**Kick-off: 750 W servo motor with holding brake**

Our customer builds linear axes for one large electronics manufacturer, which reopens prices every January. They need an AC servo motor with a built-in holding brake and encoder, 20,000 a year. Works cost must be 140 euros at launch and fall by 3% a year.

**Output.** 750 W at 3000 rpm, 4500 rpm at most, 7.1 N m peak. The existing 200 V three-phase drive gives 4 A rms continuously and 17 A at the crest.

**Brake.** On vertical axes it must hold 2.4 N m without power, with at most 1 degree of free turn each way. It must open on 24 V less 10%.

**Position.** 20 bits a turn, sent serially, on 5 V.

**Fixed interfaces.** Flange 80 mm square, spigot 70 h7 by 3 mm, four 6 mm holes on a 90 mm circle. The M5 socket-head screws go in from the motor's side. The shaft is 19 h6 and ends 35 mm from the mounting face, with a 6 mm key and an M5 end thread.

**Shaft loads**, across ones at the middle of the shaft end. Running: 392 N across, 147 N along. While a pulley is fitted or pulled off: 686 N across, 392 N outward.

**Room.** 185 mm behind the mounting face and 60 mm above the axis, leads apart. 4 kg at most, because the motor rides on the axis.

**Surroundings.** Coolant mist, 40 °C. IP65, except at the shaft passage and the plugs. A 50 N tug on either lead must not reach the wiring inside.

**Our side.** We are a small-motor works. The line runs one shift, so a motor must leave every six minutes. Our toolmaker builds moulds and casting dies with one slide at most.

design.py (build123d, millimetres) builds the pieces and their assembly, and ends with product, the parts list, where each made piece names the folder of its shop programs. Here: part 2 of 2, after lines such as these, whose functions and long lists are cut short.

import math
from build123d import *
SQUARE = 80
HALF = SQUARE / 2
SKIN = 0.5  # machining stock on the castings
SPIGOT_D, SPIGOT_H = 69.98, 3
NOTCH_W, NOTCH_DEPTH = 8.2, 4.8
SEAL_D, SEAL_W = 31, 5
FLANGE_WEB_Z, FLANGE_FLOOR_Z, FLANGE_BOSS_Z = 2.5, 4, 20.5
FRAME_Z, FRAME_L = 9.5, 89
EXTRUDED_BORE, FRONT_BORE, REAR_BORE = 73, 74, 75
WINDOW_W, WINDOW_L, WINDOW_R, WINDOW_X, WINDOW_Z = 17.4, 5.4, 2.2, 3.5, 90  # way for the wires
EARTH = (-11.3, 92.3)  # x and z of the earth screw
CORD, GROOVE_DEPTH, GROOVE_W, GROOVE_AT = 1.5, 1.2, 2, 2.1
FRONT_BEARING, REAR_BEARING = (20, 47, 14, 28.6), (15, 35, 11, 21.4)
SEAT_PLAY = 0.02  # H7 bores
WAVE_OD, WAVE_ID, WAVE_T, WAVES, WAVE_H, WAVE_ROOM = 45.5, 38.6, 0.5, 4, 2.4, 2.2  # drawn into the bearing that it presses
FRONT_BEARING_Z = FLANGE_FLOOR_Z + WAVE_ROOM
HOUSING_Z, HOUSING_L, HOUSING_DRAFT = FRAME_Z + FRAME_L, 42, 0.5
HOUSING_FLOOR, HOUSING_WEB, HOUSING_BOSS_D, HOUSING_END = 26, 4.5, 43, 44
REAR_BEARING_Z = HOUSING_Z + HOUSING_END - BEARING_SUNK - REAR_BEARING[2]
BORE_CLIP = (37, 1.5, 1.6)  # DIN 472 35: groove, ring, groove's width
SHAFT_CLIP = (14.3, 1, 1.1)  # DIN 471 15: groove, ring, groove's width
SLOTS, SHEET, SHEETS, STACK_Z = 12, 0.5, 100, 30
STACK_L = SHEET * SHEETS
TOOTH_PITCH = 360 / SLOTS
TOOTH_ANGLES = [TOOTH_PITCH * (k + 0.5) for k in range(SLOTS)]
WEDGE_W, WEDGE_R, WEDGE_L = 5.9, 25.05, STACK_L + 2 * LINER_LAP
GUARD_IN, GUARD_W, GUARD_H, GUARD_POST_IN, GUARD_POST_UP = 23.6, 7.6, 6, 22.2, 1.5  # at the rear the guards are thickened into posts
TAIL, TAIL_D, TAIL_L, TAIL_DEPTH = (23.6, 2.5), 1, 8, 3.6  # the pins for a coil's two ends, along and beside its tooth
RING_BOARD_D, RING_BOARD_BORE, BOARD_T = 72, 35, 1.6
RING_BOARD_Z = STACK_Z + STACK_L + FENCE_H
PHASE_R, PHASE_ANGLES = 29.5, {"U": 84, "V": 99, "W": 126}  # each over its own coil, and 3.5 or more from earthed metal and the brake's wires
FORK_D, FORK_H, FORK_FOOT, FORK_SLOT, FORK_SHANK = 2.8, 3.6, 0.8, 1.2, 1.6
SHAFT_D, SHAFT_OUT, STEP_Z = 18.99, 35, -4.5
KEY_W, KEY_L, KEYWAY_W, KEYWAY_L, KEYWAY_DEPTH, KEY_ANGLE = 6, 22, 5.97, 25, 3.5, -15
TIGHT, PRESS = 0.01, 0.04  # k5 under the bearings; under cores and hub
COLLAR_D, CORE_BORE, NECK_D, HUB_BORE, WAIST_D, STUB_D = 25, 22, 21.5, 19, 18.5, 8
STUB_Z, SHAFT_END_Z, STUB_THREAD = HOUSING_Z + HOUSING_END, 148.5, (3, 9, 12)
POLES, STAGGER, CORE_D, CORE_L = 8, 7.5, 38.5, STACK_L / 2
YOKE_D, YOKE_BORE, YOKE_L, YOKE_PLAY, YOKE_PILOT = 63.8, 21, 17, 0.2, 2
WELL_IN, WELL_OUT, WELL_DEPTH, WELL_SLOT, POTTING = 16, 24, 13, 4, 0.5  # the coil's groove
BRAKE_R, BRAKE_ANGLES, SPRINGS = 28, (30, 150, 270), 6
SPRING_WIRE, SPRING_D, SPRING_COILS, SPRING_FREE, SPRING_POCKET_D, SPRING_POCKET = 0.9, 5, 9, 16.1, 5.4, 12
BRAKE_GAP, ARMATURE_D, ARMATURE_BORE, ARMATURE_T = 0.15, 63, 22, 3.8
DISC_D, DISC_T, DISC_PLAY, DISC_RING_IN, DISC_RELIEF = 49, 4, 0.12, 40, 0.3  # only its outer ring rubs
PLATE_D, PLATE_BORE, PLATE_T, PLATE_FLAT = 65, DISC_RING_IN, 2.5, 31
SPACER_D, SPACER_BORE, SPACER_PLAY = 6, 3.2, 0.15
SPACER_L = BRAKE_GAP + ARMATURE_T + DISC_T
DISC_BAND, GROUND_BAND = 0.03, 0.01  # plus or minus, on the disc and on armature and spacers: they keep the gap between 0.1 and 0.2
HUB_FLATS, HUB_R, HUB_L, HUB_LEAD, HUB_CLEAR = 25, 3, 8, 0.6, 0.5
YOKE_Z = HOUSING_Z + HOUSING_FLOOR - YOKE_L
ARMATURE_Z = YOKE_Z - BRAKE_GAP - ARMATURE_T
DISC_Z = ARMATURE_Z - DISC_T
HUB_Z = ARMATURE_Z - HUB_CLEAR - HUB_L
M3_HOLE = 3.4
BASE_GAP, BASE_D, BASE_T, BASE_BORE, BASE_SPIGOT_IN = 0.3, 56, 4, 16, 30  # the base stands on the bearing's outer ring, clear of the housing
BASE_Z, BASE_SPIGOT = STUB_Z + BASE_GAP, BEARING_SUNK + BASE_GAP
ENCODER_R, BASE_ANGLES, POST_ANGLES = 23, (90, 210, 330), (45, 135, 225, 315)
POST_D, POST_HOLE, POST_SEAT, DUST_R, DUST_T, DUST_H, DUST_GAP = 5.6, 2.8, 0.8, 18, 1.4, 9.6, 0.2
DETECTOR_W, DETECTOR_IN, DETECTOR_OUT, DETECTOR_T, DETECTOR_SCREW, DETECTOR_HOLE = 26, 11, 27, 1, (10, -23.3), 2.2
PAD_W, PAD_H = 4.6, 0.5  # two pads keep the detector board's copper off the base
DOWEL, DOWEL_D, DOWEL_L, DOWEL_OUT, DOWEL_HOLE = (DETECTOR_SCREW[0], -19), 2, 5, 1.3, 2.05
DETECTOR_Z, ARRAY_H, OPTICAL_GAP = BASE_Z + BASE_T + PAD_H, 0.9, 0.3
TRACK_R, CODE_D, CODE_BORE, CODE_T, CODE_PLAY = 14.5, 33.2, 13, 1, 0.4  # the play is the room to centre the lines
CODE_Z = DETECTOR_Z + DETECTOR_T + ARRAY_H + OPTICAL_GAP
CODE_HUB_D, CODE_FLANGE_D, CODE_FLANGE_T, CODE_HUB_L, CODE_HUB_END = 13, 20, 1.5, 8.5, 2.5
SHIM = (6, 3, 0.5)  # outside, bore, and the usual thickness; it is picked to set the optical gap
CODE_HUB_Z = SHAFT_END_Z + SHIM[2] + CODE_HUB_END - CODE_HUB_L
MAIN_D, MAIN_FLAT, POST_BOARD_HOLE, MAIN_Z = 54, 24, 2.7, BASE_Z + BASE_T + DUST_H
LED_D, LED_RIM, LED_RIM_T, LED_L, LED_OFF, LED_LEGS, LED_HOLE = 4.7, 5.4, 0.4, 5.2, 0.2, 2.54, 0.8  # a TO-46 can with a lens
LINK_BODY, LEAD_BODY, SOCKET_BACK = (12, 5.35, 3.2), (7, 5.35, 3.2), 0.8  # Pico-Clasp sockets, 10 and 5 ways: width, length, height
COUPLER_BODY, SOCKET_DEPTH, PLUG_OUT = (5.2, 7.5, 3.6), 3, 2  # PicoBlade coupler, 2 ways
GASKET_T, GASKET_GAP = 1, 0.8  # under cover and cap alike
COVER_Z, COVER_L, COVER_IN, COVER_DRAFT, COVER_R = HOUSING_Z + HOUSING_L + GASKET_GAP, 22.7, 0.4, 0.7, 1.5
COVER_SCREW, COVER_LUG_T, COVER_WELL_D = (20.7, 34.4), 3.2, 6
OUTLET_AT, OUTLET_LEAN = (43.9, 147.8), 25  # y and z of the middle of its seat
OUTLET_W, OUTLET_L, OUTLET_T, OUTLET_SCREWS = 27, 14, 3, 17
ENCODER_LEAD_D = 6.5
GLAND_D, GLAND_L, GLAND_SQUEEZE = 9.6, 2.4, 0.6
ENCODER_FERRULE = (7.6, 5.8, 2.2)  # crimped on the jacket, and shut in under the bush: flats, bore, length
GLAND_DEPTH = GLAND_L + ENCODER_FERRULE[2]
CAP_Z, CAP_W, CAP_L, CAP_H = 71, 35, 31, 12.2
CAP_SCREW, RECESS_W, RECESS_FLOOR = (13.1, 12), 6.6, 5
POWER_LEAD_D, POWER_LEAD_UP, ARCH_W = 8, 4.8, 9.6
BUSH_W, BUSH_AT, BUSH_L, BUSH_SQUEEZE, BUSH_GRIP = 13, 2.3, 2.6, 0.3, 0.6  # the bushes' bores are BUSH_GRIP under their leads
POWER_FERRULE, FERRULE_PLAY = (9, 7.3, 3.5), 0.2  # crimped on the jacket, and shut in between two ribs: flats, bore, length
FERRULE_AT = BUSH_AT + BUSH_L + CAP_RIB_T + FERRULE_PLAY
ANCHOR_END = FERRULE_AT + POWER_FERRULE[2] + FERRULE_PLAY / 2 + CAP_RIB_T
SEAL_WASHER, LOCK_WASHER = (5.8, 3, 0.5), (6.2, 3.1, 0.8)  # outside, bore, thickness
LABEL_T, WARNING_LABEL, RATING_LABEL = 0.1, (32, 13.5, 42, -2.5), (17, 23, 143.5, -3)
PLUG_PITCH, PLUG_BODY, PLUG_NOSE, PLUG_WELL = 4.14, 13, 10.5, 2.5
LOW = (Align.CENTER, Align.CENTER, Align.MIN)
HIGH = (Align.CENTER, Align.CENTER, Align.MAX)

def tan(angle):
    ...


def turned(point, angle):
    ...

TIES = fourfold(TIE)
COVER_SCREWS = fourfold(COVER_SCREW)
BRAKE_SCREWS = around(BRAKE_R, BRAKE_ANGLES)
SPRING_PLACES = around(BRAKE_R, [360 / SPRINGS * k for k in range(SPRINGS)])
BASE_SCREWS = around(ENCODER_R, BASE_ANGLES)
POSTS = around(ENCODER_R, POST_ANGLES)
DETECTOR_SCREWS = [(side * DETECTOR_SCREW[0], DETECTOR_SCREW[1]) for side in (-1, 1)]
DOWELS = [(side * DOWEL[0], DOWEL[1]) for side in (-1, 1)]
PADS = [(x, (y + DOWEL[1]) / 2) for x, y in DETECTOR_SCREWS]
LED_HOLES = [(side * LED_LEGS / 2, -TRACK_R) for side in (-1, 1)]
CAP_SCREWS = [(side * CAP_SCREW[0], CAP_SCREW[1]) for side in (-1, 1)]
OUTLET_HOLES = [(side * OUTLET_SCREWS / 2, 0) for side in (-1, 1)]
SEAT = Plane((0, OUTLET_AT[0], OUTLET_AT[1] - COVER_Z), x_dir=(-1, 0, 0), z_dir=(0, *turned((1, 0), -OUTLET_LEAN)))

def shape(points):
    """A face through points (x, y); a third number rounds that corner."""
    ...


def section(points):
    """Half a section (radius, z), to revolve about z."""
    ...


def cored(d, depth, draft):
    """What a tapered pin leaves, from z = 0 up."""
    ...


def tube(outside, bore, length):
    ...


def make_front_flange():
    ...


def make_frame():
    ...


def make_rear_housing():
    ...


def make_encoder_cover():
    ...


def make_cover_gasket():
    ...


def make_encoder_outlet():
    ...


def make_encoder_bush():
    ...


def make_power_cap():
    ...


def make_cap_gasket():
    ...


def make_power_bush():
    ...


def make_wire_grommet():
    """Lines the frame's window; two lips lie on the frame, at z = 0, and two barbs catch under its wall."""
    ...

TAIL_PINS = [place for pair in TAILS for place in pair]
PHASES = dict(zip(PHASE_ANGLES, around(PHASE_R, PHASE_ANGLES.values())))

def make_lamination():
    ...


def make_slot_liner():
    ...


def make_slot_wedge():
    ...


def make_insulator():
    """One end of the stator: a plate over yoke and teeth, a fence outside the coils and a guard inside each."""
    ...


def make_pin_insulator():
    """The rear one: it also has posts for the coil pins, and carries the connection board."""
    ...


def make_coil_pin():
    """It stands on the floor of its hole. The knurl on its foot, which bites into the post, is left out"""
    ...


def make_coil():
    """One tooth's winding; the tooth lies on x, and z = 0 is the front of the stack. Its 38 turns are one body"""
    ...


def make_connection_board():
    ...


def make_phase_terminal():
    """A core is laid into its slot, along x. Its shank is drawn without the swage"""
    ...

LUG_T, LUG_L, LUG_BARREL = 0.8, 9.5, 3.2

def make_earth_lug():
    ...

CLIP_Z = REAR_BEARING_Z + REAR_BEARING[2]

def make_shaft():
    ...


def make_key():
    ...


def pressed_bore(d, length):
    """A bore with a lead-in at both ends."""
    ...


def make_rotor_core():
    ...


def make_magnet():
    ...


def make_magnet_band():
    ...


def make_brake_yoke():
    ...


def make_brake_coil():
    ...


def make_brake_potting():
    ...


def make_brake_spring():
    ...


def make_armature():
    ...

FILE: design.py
def disc_blank(stock=0.0):
    with BuildPart() as blank:
        with Locations((0, 0, -stock)):
            add(cored(DISC_D, DISC_T + 2 * stock, 1))
        with Locations((0, 0, DISC_T - DISC_RELIEF)):
            add(cored(DISC_RING_IN, DISC_RELIEF + stock, -20), mode=Mode.SUBTRACT)
        with BuildSketch(Plane.XY.offset(-stock)) as hole:
            RectangleRounded(HUB_FLATS - 0.4, HUB_FLATS - 0.4, HUB_R)
        extrude(hole.sketch, amount=DISC_T + 2 * stock, taper=-1, mode=Mode.SUBTRACT)
    return blank.part


def make_friction_disc():
    with BuildPart() as disc:
        add(disc_blank())
        with BuildSketch():
            RectangleRounded(HUB_FLATS + DISC_PLAY, HUB_FLATS + DISC_PLAY, HUB_R)
        extrude(amount=DISC_T, mode=Mode.SUBTRACT)
    return disc.part


def make_back_plate():
    with BuildPart() as plate:
        with BuildSketch():
            Circle(PLATE_D / 2)
            with Locations((0, PLATE_FLAT)):  # the coil's leads pass over this flat
                Rectangle(PLATE_D, 5, align=(Align.CENTER, Align.MIN), mode=Mode.SUBTRACT)
            Circle(PLATE_BORE / 2, mode=Mode.SUBTRACT)
            with Locations(*BRAKE_SCREWS):
                Circle(M3_HOLE / 2, mode=Mode.SUBTRACT)
        extrude(amount=PLATE_T)
    return plate.part


def make_brake_spacer():
    return tube(SPACER_D, SPACER_BORE, SPACER_L)


def make_brake_hub():
    with BuildPart() as hub:
        with BuildSketch():
            RectangleRounded(HUB_FLATS, HUB_FLATS, HUB_R)
        extrude(amount=HUB_L - HUB_LEAD)
        with BuildSketch(Plane.XY.offset(HUB_L - HUB_LEAD)):  # the lead-in into the disc ends in a land, for the punch
            RectangleRounded(HUB_FLATS - 0.4, HUB_FLATS - 0.4, HUB_R - 0.2)
        extrude(amount=HUB_LEAD, taper=45)
        revolve(pressed_bore(HUB_BORE, HUB_L), Axis.Z, mode=Mode.SUBTRACT)
    return hub.part


# Encoder

BASE_SPIGOT_R = (REAR_BEARING[1] - SEAT_PLAY) / 2
BASE_UNDERSIDE = [(BASE_SPIGOT_R - 0.3, -BASE_SPIGOT), (BASE_SPIGOT_R, 0.3 - BASE_SPIGOT), (BASE_SPIGOT_R, 0)]
PAD_TOP = BASE_T + PAD_H


def base_casting():
    inside = BASE_SPIGOT_IN / 2
    with BuildPart() as casting:
        revolve(section([(BASE_BORE / 2, 1), (inside - 0.3, 1, 0.8), (inside, -BASE_SPIGOT - SKIN), (BASE_SPIGOT_R + SKIN - 0.1, -BASE_SPIGOT - SKIN),
                         (BASE_SPIGOT_R + SKIN + 0.1, -SKIN), (BASE_D / 2, -SKIN), (BASE_D / 2 - 0.2, BASE_T), (BASE_BORE / 2 + 0.3, BASE_T)]), Axis.Z)
        with Locations(*[(x, y, BASE_T - POST_SEAT) for x, y in POSTS]):
            add(cored(POST_D + 0.1, POST_SEAT, -10), mode=Mode.SUBTRACT)
        with BuildSketch(Plane.XY.offset(BASE_T)) as pads:
            with Locations(*PADS):
                SlotCenterToCenter(DOWEL[1] - DETECTOR_SCREW[1], PAD_W, rotation=90)
        extrude(pads.sketch, amount=PAD_H + SKIN, taper=10)
    return casting.part


def make_encoder_base():
    with BuildPart() as base:
        add(base_casting())
        revolve(section([(0, -BASE_SPIGOT), *BASE_UNDERSIDE, (BASE_D, 0), (BASE_D, -BASE_T), (0, -BASE_T)]), Axis.Z, mode=Mode.SUBTRACT)
        split(bisect_by=Plane.XY.offset(PAD_TOP), keep=Keep.BOTTOM)
        for places, d in ((BASE_SCREWS, M3_HOLE), (POSTS, 2.5), (DETECTOR_SCREWS, 2), (DOWELS, DOWEL_D)):
            with Locations(*places):
                Cylinder(d / 2, PAD_TOP, align=LOW, mode=Mode.SUBTRACT)
    return base.part


CODE_SEAT = CODE_Z - CODE_HUB_Z
CODE_PILOT_R = (CODE_BORE - CODE_PLAY) / 2
CODE_HUB_FRONT = [(CODE_HUB_D / 2 - 0.3, 0), (CODE_HUB_D / 2, 0.3), (CODE_HUB_D / 2, CODE_SEAT - CODE_FLANGE_T), (CODE_FLANGE_D / 2, CODE_SEAT - CODE_FLANGE_T), (CODE_FLANGE_D / 2, CODE_SEAT)]
CODE_HUB_REAR = [(CODE_PILOT_R - 0.3, CODE_HUB_L), (CODE_PILOT_R, CODE_HUB_L - 0.3), (CODE_PILOT_R, CODE_SEAT)]
CODE_HUB_BORE = [(STUB_D / 2 + 0.3, 0), (STUB_D / 2, 0.3), (STUB_D / 2, CODE_HUB_L - CODE_HUB_END)]


def make_encoder_hub():
    with BuildPart() as hub:
        revolve(section([*CODE_HUB_FRONT, *CODE_HUB_REAR[::-1], (0, CODE_HUB_L), (0, CODE_HUB_BORE[-1][1]), *CODE_HUB_BORE[::-1]]), Axis.Z)
        Cylinder(M3_HOLE / 2, CODE_HUB_L, align=LOW, mode=Mode.SUBTRACT)
    return hub.part


def make_code_disc():
    return tube(CODE_D, CODE_BORE, CODE_T)


def make_dust_ring():
    """z = 0 carries the main board; ring, posts and the emitter's holder hang from there."""
    down = Plane.YX
    with BuildPart() as ring:
        lean = DUST_H * tan(1)
        revolve(section([(DUST_R, 0), (DUST_R + DUST_T, 0), (DUST_R + DUST_T - lean, DUST_GAP - DUST_H), (DUST_R + lean, DUST_GAP - DUST_H)]), Axis.Z)
        with BuildSketch() as webs:
            with PolarLocations((DUST_R + ENCODER_R) / 2 + 0.2, len(POSTS), POST_ANGLES[0]):
                Rectangle(ENCODER_R - DUST_R - 1, DUST_T)
        extrude(webs.sketch, amount=DUST_H - 1, dir=(0, 0, -1), taper=1)
        with BuildSketch() as holder:
            with Locations((0, -TRACK_R)):
                Circle(LED_RIM / 2 + 1.2)
                Rectangle(LED_RIM + 1, DUST_R + 0.4 - TRACK_R, align=(Align.CENTER, Align.MAX))
        extrude(holder.sketch, amount=LED_L - 0.5, dir=(0, 0, -1), taper=1)
        with Locations(*[Pos(x, y) * down.location for x, y in POSTS]):
            add(cored(POST_D + 0.2, DUST_H + POST_SEAT, 0.6))
            add(cored(POST_HOLE + 0.2, DUST_H + POST_SEAT, 0.6), mode=Mode.SUBTRACT)
        with Locations(Pos(0, -TRACK_R) * down.location):
            add(cored(LED_D + 0.2, LED_L, 1), mode=Mode.SUBTRACT)
            add(cored(LED_RIM + 0.2, LED_OFF + LED_RIM_T, 1), mode=Mode.SUBTRACT)
        with Locations((0, -DUST_R, PAD_H + DETECTOR_T + 2 * DUST_GAP - DUST_H)):  # the detector board passes under the ring
            Box(DETECTOR_W + 0.5, DUST_R, 2, align=HIGH, mode=Mode.SUBTRACT)
    return ring.part


def make_detector_board():
    with BuildPart() as board:
        with BuildSketch():
            with Locations((0, -(DETECTOR_IN + DETECTOR_OUT) / 2)):
                RectangleRounded(DETECTOR_W, DETECTOR_OUT - DETECTOR_IN, 1)
            with Locations(*DETECTOR_SCREWS):
                Circle(DETECTOR_HOLE / 2, mode=Mode.SUBTRACT)
            with Locations(*DOWELS):
                Circle(DOWEL_HOLE / 2, mode=Mode.SUBTRACT)
        extrude(amount=DETECTOR_T)
    return board.part


def make_main_board():
    with BuildPart() as board:
        with BuildSketch():
            Circle(MAIN_D / 2)
            Rectangle(MAIN_D, 2 * MAIN_FLAT, mode=Mode.INTERSECT)
            with Locations(*POSTS):
                Circle(POST_BOARD_HOLE / 2, mode=Mode.SUBTRACT)
            with Locations(*LED_HOLES):
                Circle(LED_HOLE / 2, mode=Mode.SUBTRACT)
        extrude(amount=BOARD_T)
    return board.part


def make_emitter():
    can, lens = LED_L - 1.3, LED_D / 2 - 0.35
    with BuildPart() as emitter:
        revolve(section([(0, 0), (LED_RIM / 2, 0), (LED_RIM / 2, LED_RIM_T), (LED_D / 2, LED_RIM_T), (LED_D / 2, can), (lens, can), (lens, LED_L, 1.25), (0, LED_L)]), Axis.Z)
        with GridLocations(LED_LEGS, 0, 2, 1):
            Cylinder(0.225, LED_OFF + BOARD_T + 1, align=HIGH)
    return emitter.part


def make_socket(body):
    """Its mouth lies at y = 0 and looks to -y."""
    width, length, height = body
    with BuildPart() as socket:
        Box(width, length, height, align=(Align.CENTER, Align.MIN, Align.MIN))
        with Locations((0, 0, height / 2)):
            Box(width - 1.2, SOCKET_DEPTH, height - 1, align=(Align.CENTER, Align.MIN, Align.CENTER), mode=Mode.SUBTRACT)
    return socket.part


def make_socket_plug(body):
    width, _, height = body
    with BuildPart() as plug:
        with Locations((0, 0, height / 2)):
            Box(width - 1.2 + PRESS, SOCKET_DEPTH, height - 1 + PRESS, align=(Align.CENTER, Align.MIN, Align.CENTER))
            Box(width - 1, PLUG_OUT, height - 0.4, align=(Align.CENTER, Align.MAX, Align.CENTER))
    return plug.part


# Standard parts

CAP_HEADS = {3: (5.5, 2.5), 4: (7, 3)}  # ISO 4762: head, key
PAN_HEADS = {2: (4, 1.6), 2.2: (4.2, 1.8), 2.5: (5, 2.1), 3: (5.6, 2.4)}  # ISO 7045 and 7049: head, height


def make_cap_screw(d, length):
    head, key = CAP_HEADS[d]
    with BuildPart() as screw:
        revolve(section([(0, -length), (0.38 * d, -length), (d / 2, 0.12 * d - length), (d / 2, 0), (head / 2, 0), (head / 2, 0.9 * d), (0.45 * head, d), (0, d)]), Axis.Z)
        with BuildSketch(Plane.XY.offset(d)):
            RegularPolygon(key / 2, 6, major_radius=False)
        extrude(amount=-0.55 * d, mode=Mode.SUBTRACT)
    return screw.part


def make_pan_screw(d, length):
    head, high = PAN_HEADS[d]
    with BuildPart() as screw:
        revolve(section([(0, -length), (0.38 * d, -length), (d / 2, 0.12 * d - length), (d / 2, 0), (head / 2, 0), (head / 2, high, 0.55 * high), (0, high)]), Axis.Z)
        with BuildSketch(Plane.XY.offset(high)):
            Rectangle(0.55 * head, 0.13 * head)
            Rectangle(0.13 * head, 0.55 * head)
        extrude(amount=-0.55 * high, mode=Mode.SUBTRACT)
    return screw.part


def make_sealing_washer():
    return tube(*SEAL_WASHER)


def make_lock_washer():
    with BuildPart() as washer:
        add(tube(*LOCK_WASHER))
        Box(LOCK_WASHER[0], 0.4, LOCK_WASHER[2], align=(Align.MIN, Align.CENTER, Align.MIN), mode=Mode.SUBTRACT)
    return washer.part


def make_shim():
    return tube(*SHIM)


def make_dowel():
    with BuildPart() as dowel:
        Cylinder(DOWEL_D / 2, DOWEL_L, align=LOW)
        chamfer(dowel.edges().filter_by(GeomType.CIRCLE), 0.2)
    return dowel.part


def make_ferrule(sizes):
    """As crimped."""
    flats, bore, length = sizes
    with BuildPart() as ferrule:
        with BuildSketch():
            RegularPolygon(flats / 2, 6, major_radius=False, rotation=30)
            Circle(bore / 2, mode=Mode.SUBTRACT)
        extrude(amount=length)
    return ferrule.part


def ball_row(bearing, play=0.0):
    """Balls and cage, as one ring"""
    bore, outside, width, _ = bearing
    return Solid.make_torus((bore + outside) / 4, 0.15 * (outside - bore) + play, Plane.XY.offset(width / 2))


def make_inner_ring(bearing):
    bore, _, width, shoulder = bearing
    with BuildPart() as ring:
        add(tube(shoulder, bore, width))
        add(ball_row(bearing, 0.02), mode=Mode.SUBTRACT)
    return ring.part


def make_outer_ring(bearing):
    _, outside, width, shoulder = bearing
    r, rim, gap = outside / 2, 0.41 * outside, shoulder / 2 + 0.1
    with BuildPart() as ring:
        revolve(section([(gap, 0.3), (rim, 0.3), (rim, 0), (r, 0), (r, width), (rim, width), (rim, width - 0.3), (gap, width - 0.3)]), Axis.Z)
        add(ball_row(bearing))
    return ring.part


def make_o_ring(bore):
    with BuildPart() as ring:
        Torus((bore + CORD) / 2, CORD / 2)
    return ring.part


def make_oil_seal():
    """Its open side, with the garter spring, lies at z = 0 and faces the machine."""
    r, rim, w = FRONT_BEARING[0] / 2 - 0.2, SEAL_D / 2 + 0.1, SEAL_W  # lip and rim are drawn into shaft and bore
    with BuildPart() as seal:
        revolve(section([(rim - 1.7, 0), (rim - 0.2, 0), (rim, 0.5), (rim, w - 0.3), (rim - 0.3, w), (r + 0.9, w), (r + 0.9, 3.6), (r, 1.4), (r + 0.8, 0.4),
                         (r + 2.3, 0.4), (r + 2.3, 1), (r + 1.9, 1.2), (r + 1.9, 3.6), (rim - 1.7, 3.6)]), Axis.Z)
        with Locations((0, 0, 1.7)):
            Torus(r + 2.2, 0.45)
    return seal.part


def wave_edge(radius):
    wave = (WAVE_H - WAVE_T) / 2
    return Edge.make_spline([(*turned((radius, 0), a), wave + wave * math.cos(math.radians(WAVES * a))) for a in range(0, 360, 9)], periodic=True)


def make_wave_washer():
    with BuildPart() as washer:
        extrude(Face.make_surface_from_curves(wave_edge(WAVE_ID / 2), wave_edge(WAVE_OD / 2)), amount=WAVE_T, dir=(0, 0, 1))
    return washer.part


def make_circlip(groove, thick, band, lug, hole, gap):
    """band and lug reach outward from the groove of a shaft; they are negative in a bore."""
    r, way = groove / 2, math.copysign(1, band)
    eye = r + lug - way * hole
    eyes = [(side * (gap / 2 + hole), -math.sqrt(eye**2 - (gap / 2 + hole) ** 2)) for side in (-1, 1)]
    with BuildPart() as ring:
        with BuildSketch():
            Circle(max(r, r + 0.8 * band))
            Circle(min(r, r + 0.8 * band), mode=Mode.SUBTRACT)
            with Locations(*eyes):
                Circle(0.95 * hole)
                Circle(hole / 2, mode=Mode.SUBTRACT)
            Rectangle(gap, groove, align=(Align.CENTER, Align.MAX), mode=Mode.SUBTRACT)
        extrude(amount=thick)
    return ring.part


def make_plug(columns, rows):
    """The wires enter at z = 0, inside a skirt; each pin has a tube of its own, and a latch lies on top."""
    wide, high = columns * PLUG_PITCH + 1.5, rows * PLUG_PITCH + 1.5
    with BuildPart() as plug:
        Box(wide, high, PLUG_BODY, align=LOW)
        with BuildSketch(Plane.XY.offset(PLUG_BODY)):
            with GridLocations(PLUG_PITCH, PLUG_PITCH, columns, rows):
                RectangleRounded(3.6, 3.6, 0.8)
                Circle(1.3, mode=Mode.SUBTRACT)
        extrude(amount=PLUG_NOSE)
        Box(columns * PLUG_PITCH, rows * PLUG_PITCH, PLUG_WELL, align=LOW, mode=Mode.SUBTRACT)
        latch = [(0, 6), (2.2, 6), (2.2, 2), (3.2, 2), (3.2, 17), (2.2, 19), (1.2, 17), (2.2, 17), (2.2, 8.5), (0, 8.5)]
        extrude(Plane.YZ * shape([(high / 2 + y, z) for y, z in latch]), amount=1.7, both=True)
    return plug.part


def make_label(label):
    with BuildPart() as film:
        with BuildSketch():
            RectangleRounded(label[0], label[1], 0.8)
        extrude(amount=LABEL_T)
    return film.part


# Places

MOTOR = Plane((0, 0, HALF), x_dir=(-1, 0, 0), z_dir=(0, 1, 0)).location
ROTOR = MOTOR * Rot(0, 0, KEY_ANGLE)
FLIP = Rot(0, 180, 0)
CAP = Pos(0, CAP_Z, SQUARE + GASKET_GAP)
OUTLET = MOTOR * Pos(0, 0, COVER_Z) * SEAT.location
LUG = Pos(-EARTH[0], EARTH[1], SQUARE) * Rot(0, 0, 180)
COUPLER_AT = (3.5, 46.5, 90.4)  # the mouth of the coupler on the power lead that the brake coil plugs into
COUPLER = MOTOR * Plane(COUPLER_AT, x_dir=(0, 0, -1), z_dir=(0, 1, 0)).location
# the three sockets: mouth (x, y, z) and the way that each is turned
LEAD_SOCKET, LINK_SOCKET, DETECTOR_SOCKET = ((0, MAIN_FLAT - SOCKET_BACK, MAIN_Z + BOARD_T), 180), ((0, SOCKET_BACK - MAIN_FLAT, MAIN_Z + BOARD_T), 0), \
    ((0, SOCKET_BACK - DETECTOR_OUT, DETECTOR_Z + DETECTOR_T), 0)
LEAD_PLACE, *LINK_PLACES = [MOTOR * Pos(mouth) * Rot(0, 0, angle) for mouth, angle in (LEAD_SOCKET, LINK_SOCKET, DETECTOR_SOCKET)]
LINK_WAYS, CORE_WIRE, BRAKE_WIRE, BRAKE_SLEEVE, SIGNAL_WIRE = 10, 1.8, 1, 1.5, 0.8
PHASE_COLOURS = ["red plastic", "white plastic", "black plastic"]
SIGNAL_COLOURS = ["white plastic", "black plastic", "light blue plastic", "purple plastic", "grey plastic"]
# the plugs at the leads' ends: where the wires enter, and the way that each points
POWER_PLUG, BRAKE_PLUG, ENCODER_PLUG = ((63, 2, -98), (0.3, -0.62, -0.72)), ((73, 9, -92), (0.6, -0.35, -0.72)), ((49, 2, -61), (0, -0.55, -0.83))


def at(z, place=(0, 0), angle=0):
    return MOTOR * Pos(*place, z) * Rot(0, 0, angle)


def world(point):
    return [round(v, 2) for v in (MOTOR * Pos(point)).position]


def plug_place(plug):
    way = Vector(plug[1]).normalized()
    return MOTOR * Plane(plug[0], x_dir=Vector(0, 1, 0).cross(way), z_dir=way).location


def label_place(label, half, draft=0.0):
    return Pos(half, label[2], HALF + label[3]) * Rot(0, 0, draft) * Plane.YZ.location * Pos(label[0] / 2, 0, 0)


def cable(d, finish, points, first=None, last=None, gripped=False):
    """A cable through points of the motor's frame; it heads from neighbour to neighbour, unless an end's way is given or a bush holds its first leg straight."""
    spots = [Vector(p) for p in points]
    legs = [(b - a).normalized() for a, b in zip(spots, spots[1:])]
    ways = [Vector(first or legs[0]), *[a + b for a, b in zip(legs, legs[1:])], Vector(last or legs[-1])]
    if gripped:
        ways[1] = legs[0]
    ways = [[round(v, 3) for v in Vector(-w.X, w.Z, w.Y).normalized()] for w in ways]
    return {"d": d, "finish": finish, "through": [["stator", world(p), w] for p, w in zip(spots, ways)]}


def power_cores(start):
    """The power lead's six cores, from the jacket's end at start to their terminals."""
    (_, up, z), back, down, right, left = start, (0, 0, 1), (0, -1, 0), (1, 0, 0), (-1, 0, 0)
    cables, fork_z = [], RING_BOARD_Z + BOARD_T + FORK_FOOT + FORK_SLOT / 2
    for x, bend, angle, colour in zip((3, 0, -3), ((3.3, 33.4), (-2.8, 33.1), (-11, 32.5)), PHASE_ANGLES.values(), PHASE_COLOURS):
        fork = turned((PHASE_R + FORK_D / 2, 0), angle)
        cables.append(cable(CORE_WIRE, colour, [(0.7 * x, up, z), (x, up - 1.2, 86.3), (x, 42, 88.9), (x, 39, 90.2), (x, 36.3, fork_z), (*bend, fork_z), (*fork, fork_z)],
                            back, (*turned((-1, 0), angle), 0)))
    # the earth core lies in a loop, so that it is the last to come taut
    lug_y = HALF + LUG_BARREL / 2 + 0.1
    cables.append(cable(CORE_WIRE, "green plastic", [(0, up - 2.2, z), (-3.5, 42.8, 84.6), (-6.6, 43.4, 87.3), (-6.6, 44.6, 91), (-3.6, 44.9, 94.2), (1, 43.6, 94.9), (3.2, 42.5, 93.6),
                                                     (1.2, lug_y + 0.2, EARTH[1]), (EARTH[0] + LUG_L, lug_y, EARTH[1])], back, left))
    y, run = COUPLER_AT[1] + COUPLER_BODY[2] / 2, YOKE_D / 2 + 1
    for side in (-1, 1):
        way, lane, slot = COUPLER_AT[2] + 0.6 * side, 8.9 + 0.8 * side, 0.9 * side
        cables.append(cable(BRAKE_WIRE, "yellow plastic", [(-0.6 * side, up + 2.3, z), (-3.5 - 0.6 * side, y, 85.2 - 0.5 * side), (-7.3 - 0.6 * side, y, 87.6), (-6.6 - 0.5 * side, y, way - 0.3),
                                                           (COUPLER_AT[0] - COUPLER_BODY[1], y, way)], back, right))
        cables.append(cable(BRAKE_WIRE, "yellow plastic", [(COUPLER_AT[0] + PLUG_OUT, y, way), (lane - 0.6, y - 1.6, way), (lane, 43, 90.7)], right, down))
        # inside the motor each of the coil's leads has a glass-fibre sleeve
        cables.append(cable(BRAKE_SLEEVE, "white plastic", [(lane, 43, 90.7), (lane, 35.5, 90.7), (lane, 32.8, 92), (lane, 32.1, 95), (7.4 + side, 32.3, 99.5), (3 + 1.2 * side, run, 104),
                                                            (slot, run, YOKE_Z + 1), (slot, run - 1.5, YOKE_Z + 4.5), (slot, run - 5, YOKE_Z + 6), (slot, WELL_OUT - POTTING, YOKE_Z + 6)], down, down))
    return cables


def encoder_cores(start):
    """The encoder lead's cores, whose loop lets them be plugged in with the cover lifted, and the link between the boards."""
    cables, down, middle = [], (0, -1, 0), LINK_BODY[2] / 2
    _, y, z = LEAD_SOCKET[0]
    for k, colour in enumerate(SIGNAL_COLOURS, -2):
        cables.append(cable(SIGNAL_WIRE, colour, [start + (k, 0, 0), (4 + 0.6 * k, 33 + 0.6 * k, 151.5), (11, 31.5 + k, 152.5), (12.5, 31.5 + k, 157), (6, 31.5 + k, z + middle),
                                                  (-k, y + PLUG_OUT + 2.5, z + middle), (-k, y + PLUG_OUT, z + middle)], SEAT.z_dir * -1, down))
    upper, lower = LINK_SOCKET[0], DETECTOR_SOCKET[0]
    bend = (upper[2] - lower[2]) / 2
    for x in [k - (LINK_WAYS - 1) / 2 for k in range(LINK_WAYS)]:
        cables.append(cable(SIGNAL_WIRE, "grey plastic", [(x, lower[1] - PLUG_OUT, lower[2] + middle), (x, lower[1] - PLUG_OUT - bend, lower[2] + middle + bend),
                                                          (x, upper[1] - PLUG_OUT, upper[2] + middle)], down, (0, 1, 0)))
    return cables


def leads():
    """All cables, from the plugs to the boards and coils."""
    up = HALF + GASKET_GAP + POWER_LEAD_UP
    power = [(0, up, CAP_Z + ANCHOR_END + 0.4), (0, up, CAP_Z), (4, up, 55), (12, 45.3, 37), (17.5, 44.7, 15), (22, 43.6, -4), (29, 40, -17), (36, 35, -27), (42, 30, -37), (50, 23, -55)]
    power_sleeve = [power[-1], (55.8, 17.6, -70.5), (58.5, 14, -78)]
    normal = Vector(SEAT.z_dir)
    seat = Vector(0, *OUTLET_AT)
    encoder = [seat - normal * 7, seat + normal * OUTLET_T, (2.5, 55.8, 137), (10, 58.7, 117), (20, 59.3, 92), (28, 57.4, 69), (37, 53.5, 45), (44, 47, 23), (47.5, 39, 5), (49, 29.5, -11),
               (50, 20.5, -30)]
    encoder_sleeve = [encoder[-1], (49.6, 13, -43.5), (49.3, 9, -50)]
    cables = []
    # each jacket ends in a heat-shrink sleeve, which steps down on to the cores
    for d, lead, sleeve in ((POWER_LEAD_D, power, power_sleeve), (ENCODER_LEAD_D, encoder, encoder_sleeve)):
        cables += [cable(d, "black rubber", lead, gripped=True), cable(d + 1, "black rubber", sleeve[:2]), cable(d - 1.5, "black rubber", sleeve[1:])]
    cables += power_cores(power[0]) + encoder_cores(encoder[0])
    # the bare wires between each sleeve and its plugs
    for sleeve, plug, d, columns, wires in ((power_sleeve, POWER_PLUG, CORE_WIRE, 2, [*PHASE_COLOURS, "green plastic"]), (power_sleeve, BRAKE_PLUG, BRAKE_WIRE, 2, ["yellow plastic"] * 2),
                                            (encoder_sleeve, ENCODER_PLUG, SIGNAL_WIRE, 3, SIGNAL_COLOURS)):
        rows = math.ceil(len(wires) / columns)
        for k, colour in enumerate(wires):
            way = Pos((k % columns - (columns - 1) / 2) * PLUG_PITCH, (k // columns - (rows - 1) / 2) * PLUG_PITCH)
            mouth, pin = [(MOTOR.inverse() * plug_place(plug) * way * Pos(0, 0, z)).position for z in (0, PLUG_WELL)]
            cables.append(cable(d, colour, [Vector(sleeve[-1]) + (mouth - Vector(plug[0])) * 0.35, pin], Vector(sleeve[-1]) - Vector(sleeve[-2]), plug[1]))
    return cables


def copies(name, count, first=1):
    return [f"{name}-{k}" for k in range(first, first + count)]

if __name__ == "__main__":
    lamination, liner, wedge, coil, coil_pin, terminal = make_lamination(), make_slot_liner(), make_slot_wedge(), make_coil(), make_coil_pin(), make_phase_terminal()
    core, magnet, spring, spacer = make_rotor_core(), make_magnet(), make_brake_spring(), make_brake_spacer()
    socket, board_plug, seal_washer, dowel = make_socket(LINK_BODY), make_socket_plug(LINK_BODY), make_sealing_washer(), make_dowel()
    m4x14, m4x50, m3x10, m3x16 = make_cap_screw(4, 14), make_cap_screw(4, 50), make_cap_screw(3, 10), make_cap_screw(3, 16)
    pan3x10, pan25x16, pan2x5, tapping = make_pan_screw(3, 10), make_pan_screw(2.5, 16), make_pan_screw(2, 5), make_pan_screw(2.2, 8)
    rows = [ROTOR * Pos(0, 0, STACK_Z + k * CORE_L) * Rot(0, 0, k * STAGGER) for k in range(2)]
    plate_z = DISC_Z - PLATE_T
    assembly = Compound(children=[
        MOTOR * make_front_flange(),  # Front flange-1
        at(FRAME_Z) * make_frame(),  # Frame-1
        at(HOUSING_Z) * make_rear_housing(),  # Rear housing-1
        at(COVER_Z) * make_encoder_cover(),  # Encoder cover-1
        at(COVER_Z - (GASKET_GAP + GASKET_T) / 2) * make_cover_gasket(),  # Cover gasket-1
        OUTLET * make_encoder_outlet(),  # Encoder outlet-1
        OUTLET * Pos(0, 0, -GLAND_L - GLAND_SQUEEZE / 2) * make_encoder_bush(),  # Encoder lead bush-1
        OUTLET * Pos(0, 0, -GLAND_DEPTH) * make_ferrule(ENCODER_FERRULE),  # Encoder lead ferrule-1
        CAP * make_power_cap(),  # Power cap-1
        CAP * Pos(0, 0, -(GASKET_GAP + GASKET_T) / 2) * make_cap_gasket(),  # Cap gasket-1
        CAP * Pos(0, BUSH_AT, 0) * Plane.XZ.location * make_power_bush(),  # Power lead bush-1
        CAP * Pos(0, FERRULE_AT, POWER_LEAD_UP) * Rot(-90, 0, 0) * make_ferrule(POWER_FERRULE),  # Power lead ferrule-1
        Pos(-WINDOW_X, WINDOW_Z, SQUARE) * make_wire_grommet(),  # Wire grommet-1
        at(FRAME_Z + GROOVE_AT) * make_o_ring(FRONT_BORE - 2 * GROOVE_DEPTH),  # Front O-ring-1
        at(HOUSING_Z - GROOVE_AT) * make_o_ring(REAR_BORE - 2 * GROOVE_DEPTH),  # Rear O-ring-1
        at(-SPIGOT_H) * make_oil_seal(),  # Oil seal-1
        at(FLANGE_FLOOR_Z) * make_wave_washer(),  # Wave washer-1
        at(FRONT_BEARING_Z) * make_outer_ring(FRONT_BEARING),  # Front bearing outer ring-1
        at(FRONT_BEARING_Z) * make_inner_ring(FRONT_BEARING),  # Front bearing inner ring-1
        at(REAR_BEARING_Z) * make_outer_ring(REAR_BEARING),  # Rear bearing outer ring-1
        at(REAR_BEARING_Z) * make_inner_ring(REAR_BEARING),  # Rear bearing inner ring-1
        at(REAR_BEARING_Z - BORE_CLIP[1]) * make_circlip(*BORE_CLIP[:2], -3.4, -5.4, 2.5, 6.8),  # Bore circlip-1
        at(CLIP_Z) * make_circlip(*SHAFT_CLIP[:2], 2.2, 3.6, 1.7, 3.3),  # Shaft circlip-1
        *[at(STACK_Z + k * SHEET) * lamination for k in range(SHEETS)],  # Lamination
        *[at(STACK_Z, angle=k * TOOTH_PITCH) * liner for k in range(SLOTS)],  # Slot liner
        *[at(STACK_Z + STACK_L / 2, angle=k * TOOTH_PITCH) * Plane.YZ.offset(WEDGE_R).location * wedge for k in range(SLOTS)],  # Slot wedge
        at(STACK_Z, angle=90) * FLIP * make_insulator(),  # Insulator-1
        at(STACK_Z + STACK_L) * make_pin_insulator(),  # Pin insulator-1
        *[at(STACK_Z + STACK_L + GUARD_H - TAIL_DEPTH, place) * coil_pin for place in TAIL_PINS],  # Coil pin
        *[at(STACK_Z, angle=angle) * coil for angle in TOOTH_ANGLES],  # Coil
        at(RING_BOARD_Z) * make_connection_board(),  # Connection board-1
        *[at(RING_BOARD_Z + BOARD_T, PHASES[phase], angle) * terminal for phase, angle in PHASE_ANGLES.items()],  # Phase terminal
        LUG * make_earth_lug(),  # Earth lug-1
        ROTOR * make_shaft(),  # Shaft-1
        ROTOR * Pos(SHAFT_D / 2 - KEYWAY_DEPTH, 0, -SHAFT_OUT) * make_key(),  # Key-1
        *[row * core for row in rows],  # Rotor core
        *[row * Rot(0, 0, 360 / POLES * k) * magnet for row in rows for k in range(POLES)],  # Magnet
        at(STACK_Z) * make_magnet_band(),  # Magnet band-1
        ROTOR * Pos(0, 0, HUB_Z) * make_brake_hub(),  # Brake hub-1
        ROTOR * Pos(0, 0, DISC_Z) * make_friction_disc(),  # Friction disc-1
        at(YOKE_Z) * make_brake_yoke(),  # Brake yoke-1
        at(YOKE_Z + 2 * POTTING) * make_brake_coil(),  # Brake coil-1
        at(YOKE_Z + POTTING) * make_brake_potting(),  # Brake potting-1
        *[at(YOKE_Z - BRAKE_GAP, place) * spring for place in SPRING_PLACES],  # Brake spring
        at(ARMATURE_Z) * make_armature(),  # Armature-1
        *[at(DISC_Z, place) * spacer for place in BRAKE_SCREWS],  # Brake spacer
        at(plate_z) * make_back_plate(),  # Back plate-1
        at(BASE_Z) * make_encoder_base(),  # Encoder base-1
        *[at(DETECTOR_Z + DOWEL_OUT - DOWEL_L, place) * dowel for place in DOWELS],  # Detector dowel
        at(DETECTOR_Z) * make_detector_board(),  # Detector board-1
        at(SHAFT_END_Z) * make_shim(),  # Hub shim-1
        at(CODE_HUB_Z) * make_encoder_hub(),  # Encoder hub-1
        at(CODE_Z) * make_code_disc(),  # Code disc-1
        at(MAIN_Z) * make_dust_ring(),  # Dust ring-1
        at(MAIN_Z - LED_OFF, (0, -TRACK_R)) * FLIP * make_emitter(),  # Emitter-1
        at(MAIN_Z) * make_main_board(),  # Main board-1
        *[place * socket for place in LINK_PLACES],  # Board socket
        *[place * board_plug for place in LINK_PLACES],  # Board plug
        LEAD_PLACE * make_socket(LEAD_BODY),  # Lead socket-1
        LEAD_PLACE * make_socket_plug(LEAD_BODY),  # Lead plug-1
        COUPLER * make_socket(COUPLER_BODY),  # Brake coupler-1
        COUPLER * make_socket_plug(COUPLER_BODY),  # Brake coil plug-1
        plug_place(POWER_PLUG) * make_plug(2, 2),  # Power plug-1
        plug_place(BRAKE_PLUG) * make_plug(2, 1),  # Brake plug-1
        plug_place(ENCODER_PLUG) * make_plug(3, 2),  # Encoder plug-1
        *[at(NOTCH_DEPTH, place) * FLIP * m4x14 for place in TIES],  # Flange screw
        *[at(HOUSING_Z + HOUSING_L, place) * m4x50 for place in TIES],  # Housing screw
        *[at(COVER_Z + COVER_LUG_T, place) * m3x10 for place in COVER_SCREWS],  # Cover screw
        *[at(YOKE_Z + YOKE_L + HOUSING_WEB, place) * m3x10 for place in BRAKE_SCREWS],  # Yoke screw
        *[at(plate_z, place) * FLIP * m3x16 for place in BRAKE_SCREWS],  # Brake screw
        *[CAP * Pos(*place, RECESS_FLOOR) * seal_washer for place in CAP_SCREWS],  # Sealing washer
        *[CAP * Pos(*place, RECESS_FLOOR + SEAL_WASHER[2]) * pan3x10 for place in CAP_SCREWS],  # Cap screw
        LUG * Pos(0, 0, LUG_T) * make_lock_washer(),  # Lock washer-1
        LUG * Pos(0, 0, LUG_T + LOCK_WASHER[2]) * make_pan_screw(3, 5),  # Earth screw-1
        *[at(BASE_Z + BASE_T, place) * pan3x10 for place in BASE_SCREWS],  # Base screw
        *[at(DETECTOR_Z + DETECTOR_T, place) * pan2x5 for place in DETECTOR_SCREWS],  # Detector screw
        at(CODE_HUB_Z + CODE_HUB_L) * m3x10,  # Hub screw-1
        *[at(MAIN_Z + BOARD_T, place) * pan25x16 for place in POSTS],  # Board screw
        *[OUTLET * Pos(*place, OUTLET_T) * tapping for place in OUTLET_HOLES],  # Outlet screw
        label_place(WARNING_LABEL, HALF) * make_label(WARNING_LABEL),  # Warning label-1
        label_place(RATING_LABEL, HALF - COVER_IN - (RATING_LABEL[2] - COVER_Z) * tan(COVER_DRAFT), COVER_DRAFT) * make_label(RATING_LABEL),  # Rating label-1
    ])

    def made(folder, material, finish, **more):
        return {"folder": folder, "material": material, "finish": finish, **more}

    def bought(name, material, finish, grams, **more):
        return {"bought": name, "material": material, "finish": finish, "grams": grams, **more}

    def put(names, way=None, travel=0, **more):
        return {"put": [names] if isinstance(names, str) else names, **({"from": way, "travel": travel} if way else {}), **more}

    def thickness(outside, bore, size, band):
        """A ring's two faces, which share the band of its thickness."""
        return {"features": [{"at": [(outside + bore) / 4, 0, round(z, 2)], "place": band / 2} for z in (0, size)]}

    FRONT, REAR, ABOVE = [0, -1, 0], [0, 1, 0], [0, 0, 1]
    SLANT = [0, round(SEAT.z_dir.Z, 4), round(SEAT.z_dir.Y, 4)]
    KEY_SIDE = [round(v, 4) for v in Plane(ROTOR).x_dir]
    LAMINATIONS, COILS, LINERS, MAGNETS = copies("Lamination", SHEETS), copies("Coil", SLOTS), copies("Slot liner", SLOTS), copies("Magnet", 2 * POLES)
    WEDGES, COIL_PINS, TERMINALS = copies("Slot wedge", SLOTS), copies("Coil pin", 2 * SLOTS), copies("Phase terminal", 3)

    product = {
        "name": "750 W AC servo motor with holding brake and 20-bit encoder, 80 mm flange",
        "yearly": 20000,
        "pieces": {
            "Front flange": made("front_flange", "aluminium A380", "aluminium"),
            "Frame": made("frame", "aluminium 6063-T6", "anodised aluminium"),
            "Rear housing": made("rear_housing", "aluminium A380", "aluminium"),
            "Encoder cover": made("encoder_cover", "PBT-GF30 V0", "#2b2c2f plastic"),
            "Cover gasket": made("cover_gasket", "rubber NBR", "black rubber"),
            "Encoder outlet": made("encoder_outlet", "PBT-GF30 V0", "#2b2c2f plastic"),
            "Encoder lead bush": made("encoder_bush", "rubber NBR", "black rubber"),
            "Power cap": made("power_cap", "PBT-GF30 V0", "#2b2c2f plastic"),
            "Cap gasket": made("cap_gasket", "silicone", "light grey plastic"),
            "Power lead bush": made("power_bush", "rubber NBR", "black rubber"),
            "Wire grommet": made("wire_grommet", "rubber NBR", "black rubber"),
            "Lamination": made("lamination", "electrical steel M400-50A", "steel"),
            "Slot liner": made("slot_liner", "PET", "white plastic", flexible=True),  # the winding line's inserter cuts and folds it in one stroke
            "Slot wedge": made("slot_wedge", "PET", "white plastic", flexible=True),
            "Insulator": made("insulator", "PBT-GF30 V0", "black plastic"),
            "Pin insulator": made("pin_insulator", "PBT-GF30 V0", "black plastic"),
            "Connection board": made("connection_board", "FR4", "green"),
            "Shaft": made("shaft", "steel C45", "bright steel"),
            "Rotor core": made("rotor_core", "sintered steel", "steel"),
            "Brake hub": made("brake_hub", "sintered steel", "steel"),
            "Friction disc": made("friction_disc", "bakelite", "brown plastic"),  # a phenolic lining for holding brakes, with a friction of 0.35 to 0.45
            "Brake yoke": made("brake_yoke", "sintered steel", "steel"),  # a soft-magnetic iron powder
            "Brake spring": made("brake_spring", "spring steel", "bright steel"),
            "Armature": made("armature", "steel DC01", "dark grey steel"),
            "Brake spacer": made("brake_spacer", "mild steel S235", "steel"),
            "Back plate": made("back_plate", "steel DC01", "dark grey steel"),
            "Encoder base": made("encoder_base", "aluminium A380", "aluminium"),
            "Detector board": made("detector_board", "FR4", "green"),
            "Encoder hub": made("encoder_hub", "aluminium 6061-T6", "aluminium"),
            "Dust ring": made("dust_ring", "PBT-GF30 V0", "black plastic"),
            "Main board": made("main_board", "FR4", "green"),
            "Coil": bought("enamelled copper winding wire 0.71, grade 2, class F, 38 turns, 0.22 ohm", "copper", "copper", 19),
            "Coil pin": bought("tinned brass terminal pin 1 x 8 with a knurled foot, 10 A", "brass", "tin", 0.05),
            "Brake coil": bought("enamelled copper winding wire 0.236, grade 1, 1160 turns, 57 ohm, 24 V 10 W", "copper", "copper", 57),
            "Brake potting": bought("epoxy potting resin, class F", "epoxy resin", "black plastic", 3.7),
            "Magnet": bought("sintered NdFeB arc magnet N45SH, R19.3 x 41 degrees x 3.6 x 25, nickel plated", "neodymium", "nickel", 7.9),
            "Magnet band": bought("glass-fibre banding cord with epoxy resin, wound 0.2 thick", "glass fibre", "#d9d2a8 plastic", 2.7),
            "Code disc": bought("glass code disc 33.2 x 13 x 1, chrome pattern of 1024 lines with index, centring ring and U, V and W tracks for 8 poles", "glass", "clear", 1.8),
            "Emitter": bought("infrared encoder LED iC-TL85, TO-46 with collimating lens, 850 nm, 20 mA, 125 C", "steel", "gold", 0.3),
            "Board socket": bought("Molex Pico-Clasp 202396-1007 socket, 10 ways, 50 V 1 A, 105 C", "PA6", "ivory plastic", 0.2),
            "Board plug": bought("Molex Pico-Clasp 501330-1000 plug, 10 ways, keyed and latching, 50 V 1 A, 105 C", "PA6", "white plastic", 0.1),
            "Lead socket": bought("Molex Pico-Clasp 202396-0507 socket, 5 ways, 50 V 1 A, 105 C", "PA6", "ivory plastic", 0.1),
            "Lead plug": bought("Molex Pico-Clasp 501330-0500 plug, 5 ways, keyed and latching, 50 V 1 A, 105 C", "PA6", "white plastic", 0.1),
            "Brake coupler": bought("Molex PicoBlade 51047-0200 in-line socket, 2 ways, keyed, 125 V 1 A, 105 C", "PA6", "ivory plastic", 0.1),
            "Brake coil plug": bought("Molex PicoBlade 51021-0200 plug, 2 ways, keyed, 125 V 1 A, 105 C", "PA6", "white plastic", 0.1),
            "Phase terminal": bought("slotted solder terminal 2.8 x 3.6, swage mount, for 0.75 mm2, 10 A", "brass", "tin", 0.15),
            "Power lead ferrule": bought("crimp ferrule for 8 mm cable, 3.5 long, crimped to a hexagon of 9", "brass", "nickel", 0.8),
            "Encoder lead ferrule": bought("crimp ferrule for 6.5 mm cable, 2.2 long, crimped to a hexagon of 7.6", "brass", "nickel", 0.4),
            "Hub shim": bought("shim ring DIN 988 3 x 6 x 0.5", "steel", "bright steel", 0.1),
            "Earth lug": bought("bare ring terminal 0.75 mm2, M3", "copper", "tin", 0.4),
            "Lock washer": bought("spring lock washer M3, DIN 127 B, 3.1 x 6.2 x 0.8", "spring steel", "zinc steel", 0.1),
            "Sealing washer": bought("flat sealing washer 3 x 5.8 x 0.5, nylon", "PA6", "black plastic", 0.01),
            "Power plug": bought("TE 172167-1 plug, 4 ways, keyed, with crimped pins, 600 V 9 A", "PA6", "ivory plastic", 3),
            "Brake plug": bought("TE 172165-1 plug, 2 ways, keyed, with crimped pins, 600 V 9 A", "PA6", "ivory plastic", 1.6),
            "Encoder plug": bought("TE 172168-1 plug, 6 ways, keyed, with crimped pins", "PA6", "ivory plastic", 4),
            "Oil seal": bought("rotary shaft seal 20 x 31 x 5, type A, nbr", "rubber", "black rubber", 5),
            "Wave washer": bought("wave spring washer for bearing 6204, 45.5 x 38.6 x 0.5, 4 waves, 3.5 high when free, 190 N at 2.2", "spring steel", "bright steel", 1.8, flexible=True),
            "Bore circlip": bought("bore circlip DIN 472 35 x 1.5, groove 37 x 1.6", "spring steel", "blackened spring steel", 3.3),
            "Shaft circlip": bought("shaft circlip DIN 471 15 x 1, groove 14.3 x 1.1", "spring steel", "blackened spring steel", 0.7),
            "Key": bought("square-ended parallel key DIN6885 B 6 x 6 x 22, steel C45", "steel C45", "bright steel", 6.2),
            "Warning label": bought("self-adhesive polyester label 32 x 13.5", "PET", "#d4d4d2 plastic", 0.1),
            "Rating label": bought("self-adhesive polyester label 17 x 23", "PET", "#d4d4d2 plastic", 0.1),
            "Front O-ring": {"bought": "ORING 71x1.5"},  # both are drawn as stretched into their grooves
            "Rear O-ring": {"bought": "ORING 72x1.5"},
            "Front bearing outer ring": {"bought": "BEARING 6204"},
            "Front bearing inner ring": {"bought": "BEARING 6204"},
            "Rear bearing outer ring": {"bought": "BEARING 6202"},
            "Rear bearing inner ring": {"bought": "BEARING 6202"},
            "Flange screw": {"bought": "ISO4762 M4x14", "finish": "blackened steel"},
            "Housing screw": {"bought": "ISO4762 M4x50", "finish": "blackened steel"},
            "Cover screw": {"bought": "ISO4762 M3x10", "finish": "blackened steel"},
            "Yoke screw": {"bought": "ISO4762 M3x10", "finish": "blackened steel"},
            "Brake screw": {"bought": "ISO4762 M3x16", "finish": "blackened steel"},
            "Hub screw": {"bought": "ISO4762 M3x10", "finish": "blackened steel"},
            "Cap screw": {"bought": "ISO7045 M3x10", "finish": "blackened steel"},
            "Earth screw": {"bought": "ISO7045 M3x5"},
            "Base screw": {"bought": "ISO7045 M3x10"},
            "Detector screw": {"bought": "ISO7045 M2x5"},
            "Detector dowel": {"bought": "ISO2338 2x5"},
            "Board screw": {"bought": "ISO7045 M2.5x16"},
            "Outlet screw": {"bought": "TAPPING 2.2x8", "finish": "blackened steel"},
        },
        "bodies": {
            "stator": ["Frame-1", "Front flange-1", "Rear housing-1"],
            # the friction disc turns with the hub, but floats along it when the brake is open
            "rotor": ["Shaft-1", "Key-1", *copies("Rotor core", 2), *MAGNETS, "Magnet band-1", "Brake hub-1", "Friction disc-1", "Front bearing inner ring-1",
                      "Rear bearing inner ring-1", "Shaft circlip-1", "Hub shim-1", "Encoder hub-1", "Code disc-1", "Hub screw-1"],
            "armature": ["Armature-1"],
        },
        "joins": [  # all screws in metal but the earth screw also get threadlocker
            *[[a, b, "glue"] for a, b in zip(LAMINATIONS, LAMINATIONS[1:])],  # bonding varnish
            *[[sheet, "Frame-1", "press"] for sheet in LAMINATIONS],  # the frame is shrunk on hot, with retaining compound
            *[[name, "Pin insulator-1", "press"] for name in COIL_PINS],
            *[[name, COILS[k // 2], "solder"] for k, name in enumerate(COIL_PINS)],
            *[[name, "Connection board-1", "solder"] for name in COIL_PINS + TERMINALS],
            *[[name, insulator, "tie"] for name in COILS for insulator in ("Insulator-1", "Pin insulator-1")],  # wound round them, then varnished
            *[[name, coil_name, "glue"] for name, coil_name in zip(WEDGES, COILS)],  # by the winding's varnish
            *[[name, "Shaft-1", "press"] for name in ["Key-1", *copies("Rotor core", 2), "Brake hub-1", "Front bearing inner ring-1", "Rear bearing inner ring-1"]],
            *[[name, f"Rotor core-{k // POLES + 1}", "glue"] for k, name in enumerate(MAGNETS)],
            *[["Magnet band-1", name, "tie"] for name in MAGNETS],
            ["Oil seal-1", "Front flange-1", "press"], ["Wire grommet-1", "Frame-1", "snap"],
            ["Bore circlip-1", "Rear housing-1", "snap"], ["Shaft circlip-1", "Shaft-1", "snap"],  # let into their grooves with pliers
            ["Brake potting-1", "Brake yoke-1", "glue"], ["Brake coil-1", "Brake potting-1", "glue"],
            ["Code disc-1", "Encoder hub-1", "glue"], *[[name, "Encoder base-1", "press"] for name in copies("Detector dowel", 2)],
            ["Emitter-1", "Main board-1", "solder"],
            ["Lead socket-1", "Main board-1", "solder"], ["Board socket-1", "Main board-1", "solder"], ["Board socket-2", "Detector board-1", "solder"],
            # plugged in by hand, and held by their latches
            *[[a, b, "press"] for a, b in zip(["Lead plug-1", "Brake coil plug-1", *copies("Board plug", 2)], ["Lead socket-1", "Brake coupler-1", *copies("Board socket", 2)])],
            ["Warning label-1", "Frame-1", "glue"], ["Rating label-1", "Encoder cover-1", "glue"],
        ],
        "joints": [
            {"name": "shaft", "type": "hinge", "on": "stator", "moves": "rotor", "at": [0, 0, HALF], "axis": FRONT, "after": {"brake": BRAKE_GAP}},
            # the brake coil pulls the armature back, and the springs return it; it is no axis, so it has no drive
            {"name": "brake", "type": "slide", "on": "stator", "moves": "armature", "at": [0, ARMATURE_Z, HALF], "axis": REAR, "range": [0, BRAKE_GAP]},
        ],
        "stops": [{"joint": "brake", "at": 0, "between": ["Armature-1", "Friction disc-1"]}, {"joint": "brake", "at": BRAKE_GAP, "between": ["Armature-1", "Brake yoke-1"]}],
        "springs": [{"copy": name, "from": ["armature", world((*place, YOKE_Z - BRAKE_GAP))], "to": ["stator", world((*place, YOKE_Z + SPRING_POCKET))]}
                    for name, place in zip(copies("Brake spring", SPRINGS), SPRING_PLACES)],
        "tolerances": {"Friction disc": thickness(DISC_D, DISC_RING_IN, DISC_T, DISC_BAND), "Armature": thickness(ARMATURE_D, ARMATURE_BORE, ARMATURE_T, GROUND_BAND),
                       "Brake spacer": thickness(SPACER_D, SPACER_BORE, SPACER_L, GROUND_BAND)},
        "drives": [{"joint": "shaft", "by": ["Lamination-50", "Magnet-1"], "rated": 2.4, "peak": 7.1, "speed": 4500 * 6, "brake": True}],
        # Supply rails, all from the servo drive in its cabinet, which also has the fuses, the stop button's input, safe torque off and the brake's relay:
        #   200 V three-phase, 4.0 A rms, 17 A crest: power plug, power lead (0.75 mm2), phase terminals, connection board, twelve coils in star
        #   protective earth: power plug, power lead, earth lug on the frame
        #   24 V DC, 0.42 A: brake plug, two yellow wires of the power lead, coupler, brake coil; without it the springs shut the brake
        #   5 V DC, 0.1 A, with the RS-485 pair and the shield: encoder plug, encoder lead, main board, and through the ten-way link the detector board
        #   3.3 V on the main board: controller, line driver and emitter
        "cables": leads(),
        "order": [
            {"group": "pinned insulator", "steps": [put("Pin insulator-1"), put(COIL_PINS, REAR, 6)]},
            {"group": "connections", "steps": [put("Connection board-1"), put(TERMINALS, REAR, 5)]},  # swaged and soldered on the bench
            {"group": "stator", "steps": [
                put(LAMINATIONS[0]), *[put(sheet, REAR, 5) for sheet in LAMINATIONS[1:]],
                put(LINERS, REAR, 55), put("Insulator-1", FRONT, 10), put("@pinned insulator", REAR, 10), put(COILS, in_place="wound"),
                put(WEDGES, FRONT, 65), put("@connections", REAR, 10)]},
            {"group": "brake", "steps": [
                put("Brake yoke-1"), put("Brake coil-1", FRONT, 20), put("Brake potting-1", in_place="poured"), put(copies("Brake spring", SPRINGS), FRONT, 20),
                put(copies("Brake spacer", 3), FRONT, 10), put("Armature-1", FRONT, 15), put("Friction disc-1", FRONT, 10), put("Back plate-1", FRONT, 10),
                put(copies("Brake screw", 3), FRONT, 20)]},
            {"group": "rear end", "steps": [
                put("Rear housing-1"), put("Bore circlip-1", FRONT, 40), put("@brake", FRONT, 40), put(copies("Yoke screw", 3), REAR, 30), put("Rear O-ring-1", FRONT, 8)]},
            {"group": "rotor", "steps": [  # a fixture clocks cores and hub to the keyway; the magnets are magnetised after banding
                put("Shaft-1"), put("Rotor core-1", REAR, 125), put("Rotor core-2", REAR, 100), put(MAGNETS[:POLES], FRONT, 90), put(MAGNETS[POLES:], REAR, 100),
                put("Magnet band-1", in_place="wound"), put("Brake hub-1", REAR, 60), put(["Front bearing outer ring-1", "Front bearing inner ring-1"], FRONT, 60)]},
            {"group": "front end", "steps": [put("Front flange-1"), put("Front O-ring-1", REAR, 15), put("Wave washer-1", REAR, 25)]},
            {"group": "detector", "steps": [put("Detector board-1"), put("Board socket-2", REAR, 5)]},
            {"group": "base", "steps": [put("Encoder base-1"), put(copies("Detector dowel", 2), REAR, 6), put("@detector", REAR, 10), put(copies("Detector screw", 2), REAR, 10)]},
            {"group": "reader", "steps": [put("Main board-1"), put(["Lead socket-1", "Board socket-1"], REAR, 5), put("Emitter-1", FRONT, 8), put("Dust ring-1", FRONT, 12)]},
            {"group": "brake joint", "steps": [put("Brake coupler-1"), put("Brake coil plug-1", [-1, 0, 0], 5)]},
            put("Frame-1"), put("@stator", REAR, 85), put("Wire grommet-1", ABOVE, 6),
            # the phase cores come in through the grommet, and are soldered into the terminals' slots, which face the frame's open end
            put("Earth lug-1", ABOVE, 10), put("Lock washer-1", ABOVE, 10), put("Earth screw-1", ABOVE, 10),
            put("@rear end", REAR, 15), put(copies("Housing screw", 4), REAR, 55),
            # the brake is held open at 24 V; the rotor is guided between centres and turned slowly, and its hub slips into the loose disc with no force
            put("@rotor", FRONT, 150), put("@front end", FRONT, 60), put(copies("Flange screw", 4), FRONT, 25),
            # only then is the rear bearing pressed on, with the shaft's front end backed up
            put(["Rear bearing outer ring-1", "Rear bearing inner ring-1"], REAR, 25), put("Shaft circlip-1", REAR, 15),
            put("Oil seal-1", FRONT, 45),  # over a sleeve that covers keyway and shoulder
            put("Key-1", KEY_SIDE, 8),
            put("Cap gasket-1", ABOVE, 10), put("@brake joint", ABOVE, 5),
            put(["Power lead bush-1", "Power lead ferrule-1"], ABOVE, 15),  # gasket, bush and ferrule are on the lead from the start
            put("Power cap-1", ABOVE, 15), put(copies("Sealing washer", 2), ABOVE, 15), put(copies("Cap screw", 2), ABOVE, 20),
            put("@base", REAR, 15), put(copies("Base screw", 3), REAR, 15),
            # array and shaft end are gauged, and the shim is picked for an optical gap within 0.05
            put("Hub shim-1", REAR, 5), put("Encoder hub-1", REAR, 12), put("Hub screw-1", REAR, 15),
            # on the turning shaft, a camera centres the disc's lines within 0.003 before its glue is cured by UV light;
            # a fixture clocks its U, V and W tracks to the magnets, and what is left of that angle is stored in the controller
            put("Code disc-1", REAR, 8), put("@reader", REAR, 15), put(copies("Board screw", 4), REAR, 20),
            put("Lead plug-1", ABOVE, 5), put(copies("Board plug", 2), [0, 0, -1], 4),
            # the encoder lead is threaded through outlet, bush, ferrule and cover first, and is plugged in with the cover lifted
            put("Cover gasket-1", REAR, 25), put("Encoder cover-1", REAR, 25), put(copies("Cover screw", 4), REAR, 30),
            put("Encoder lead ferrule-1", SLANT, 10), put("Encoder lead bush-1", SLANT, 10), put("Encoder outlet-1", SLANT, 10), put(copies("Outlet screw", 2), SLANT, 12),
            put(["Warning label-1", "Rating label-1"], [1, 0, 0], 5),
            put(["Power plug-1", "Brake plug-1", "Encoder plug-1"], FRONT, 20),
        ],
        "show": [{"move": {"brake": BRAKE_GAP}, "seconds": 0.3}, {"move": {"shaft": -105}, "seconds": 0.8}, {"move": {"shaft": -195}, "seconds": 0.7},
                 {"move": {"shaft": 885}, "seconds": 2.2, "steady": True}, {"move": {"shaft": 0}, "seconds": 1.8}, {"move": {"brake": 0}, "seconds": 0.3}],
        "stands": False, "mounted": ["Front flange-1"],
        "carries": [{"on": ["Shaft-1"], "newtons": 392}],
        "spec": {"grams": 3500, "volts": 200, "watts": 750, "ip": 65, "mates": [["Front flange-1", "PCD 90"], ["Shaft-1", "M5"]],
                 # the loads while a pulley is fitted or pulled off, which lie above the running ones of 392 N across and 147 N along
                 "loads": [{"on": "Shaft-1", "newtons": 686, "way": [0, 0, -1], "at": [0, -SHAFT_OUT / 2, HALF]}, {"on": "Shaft-1", "newtons": 392, "way": FRONT, "at": [0, -SHAFT_OUT, HALF]},
                           {"joint": "shaft", "newton_metres": 7.1}]},
    }
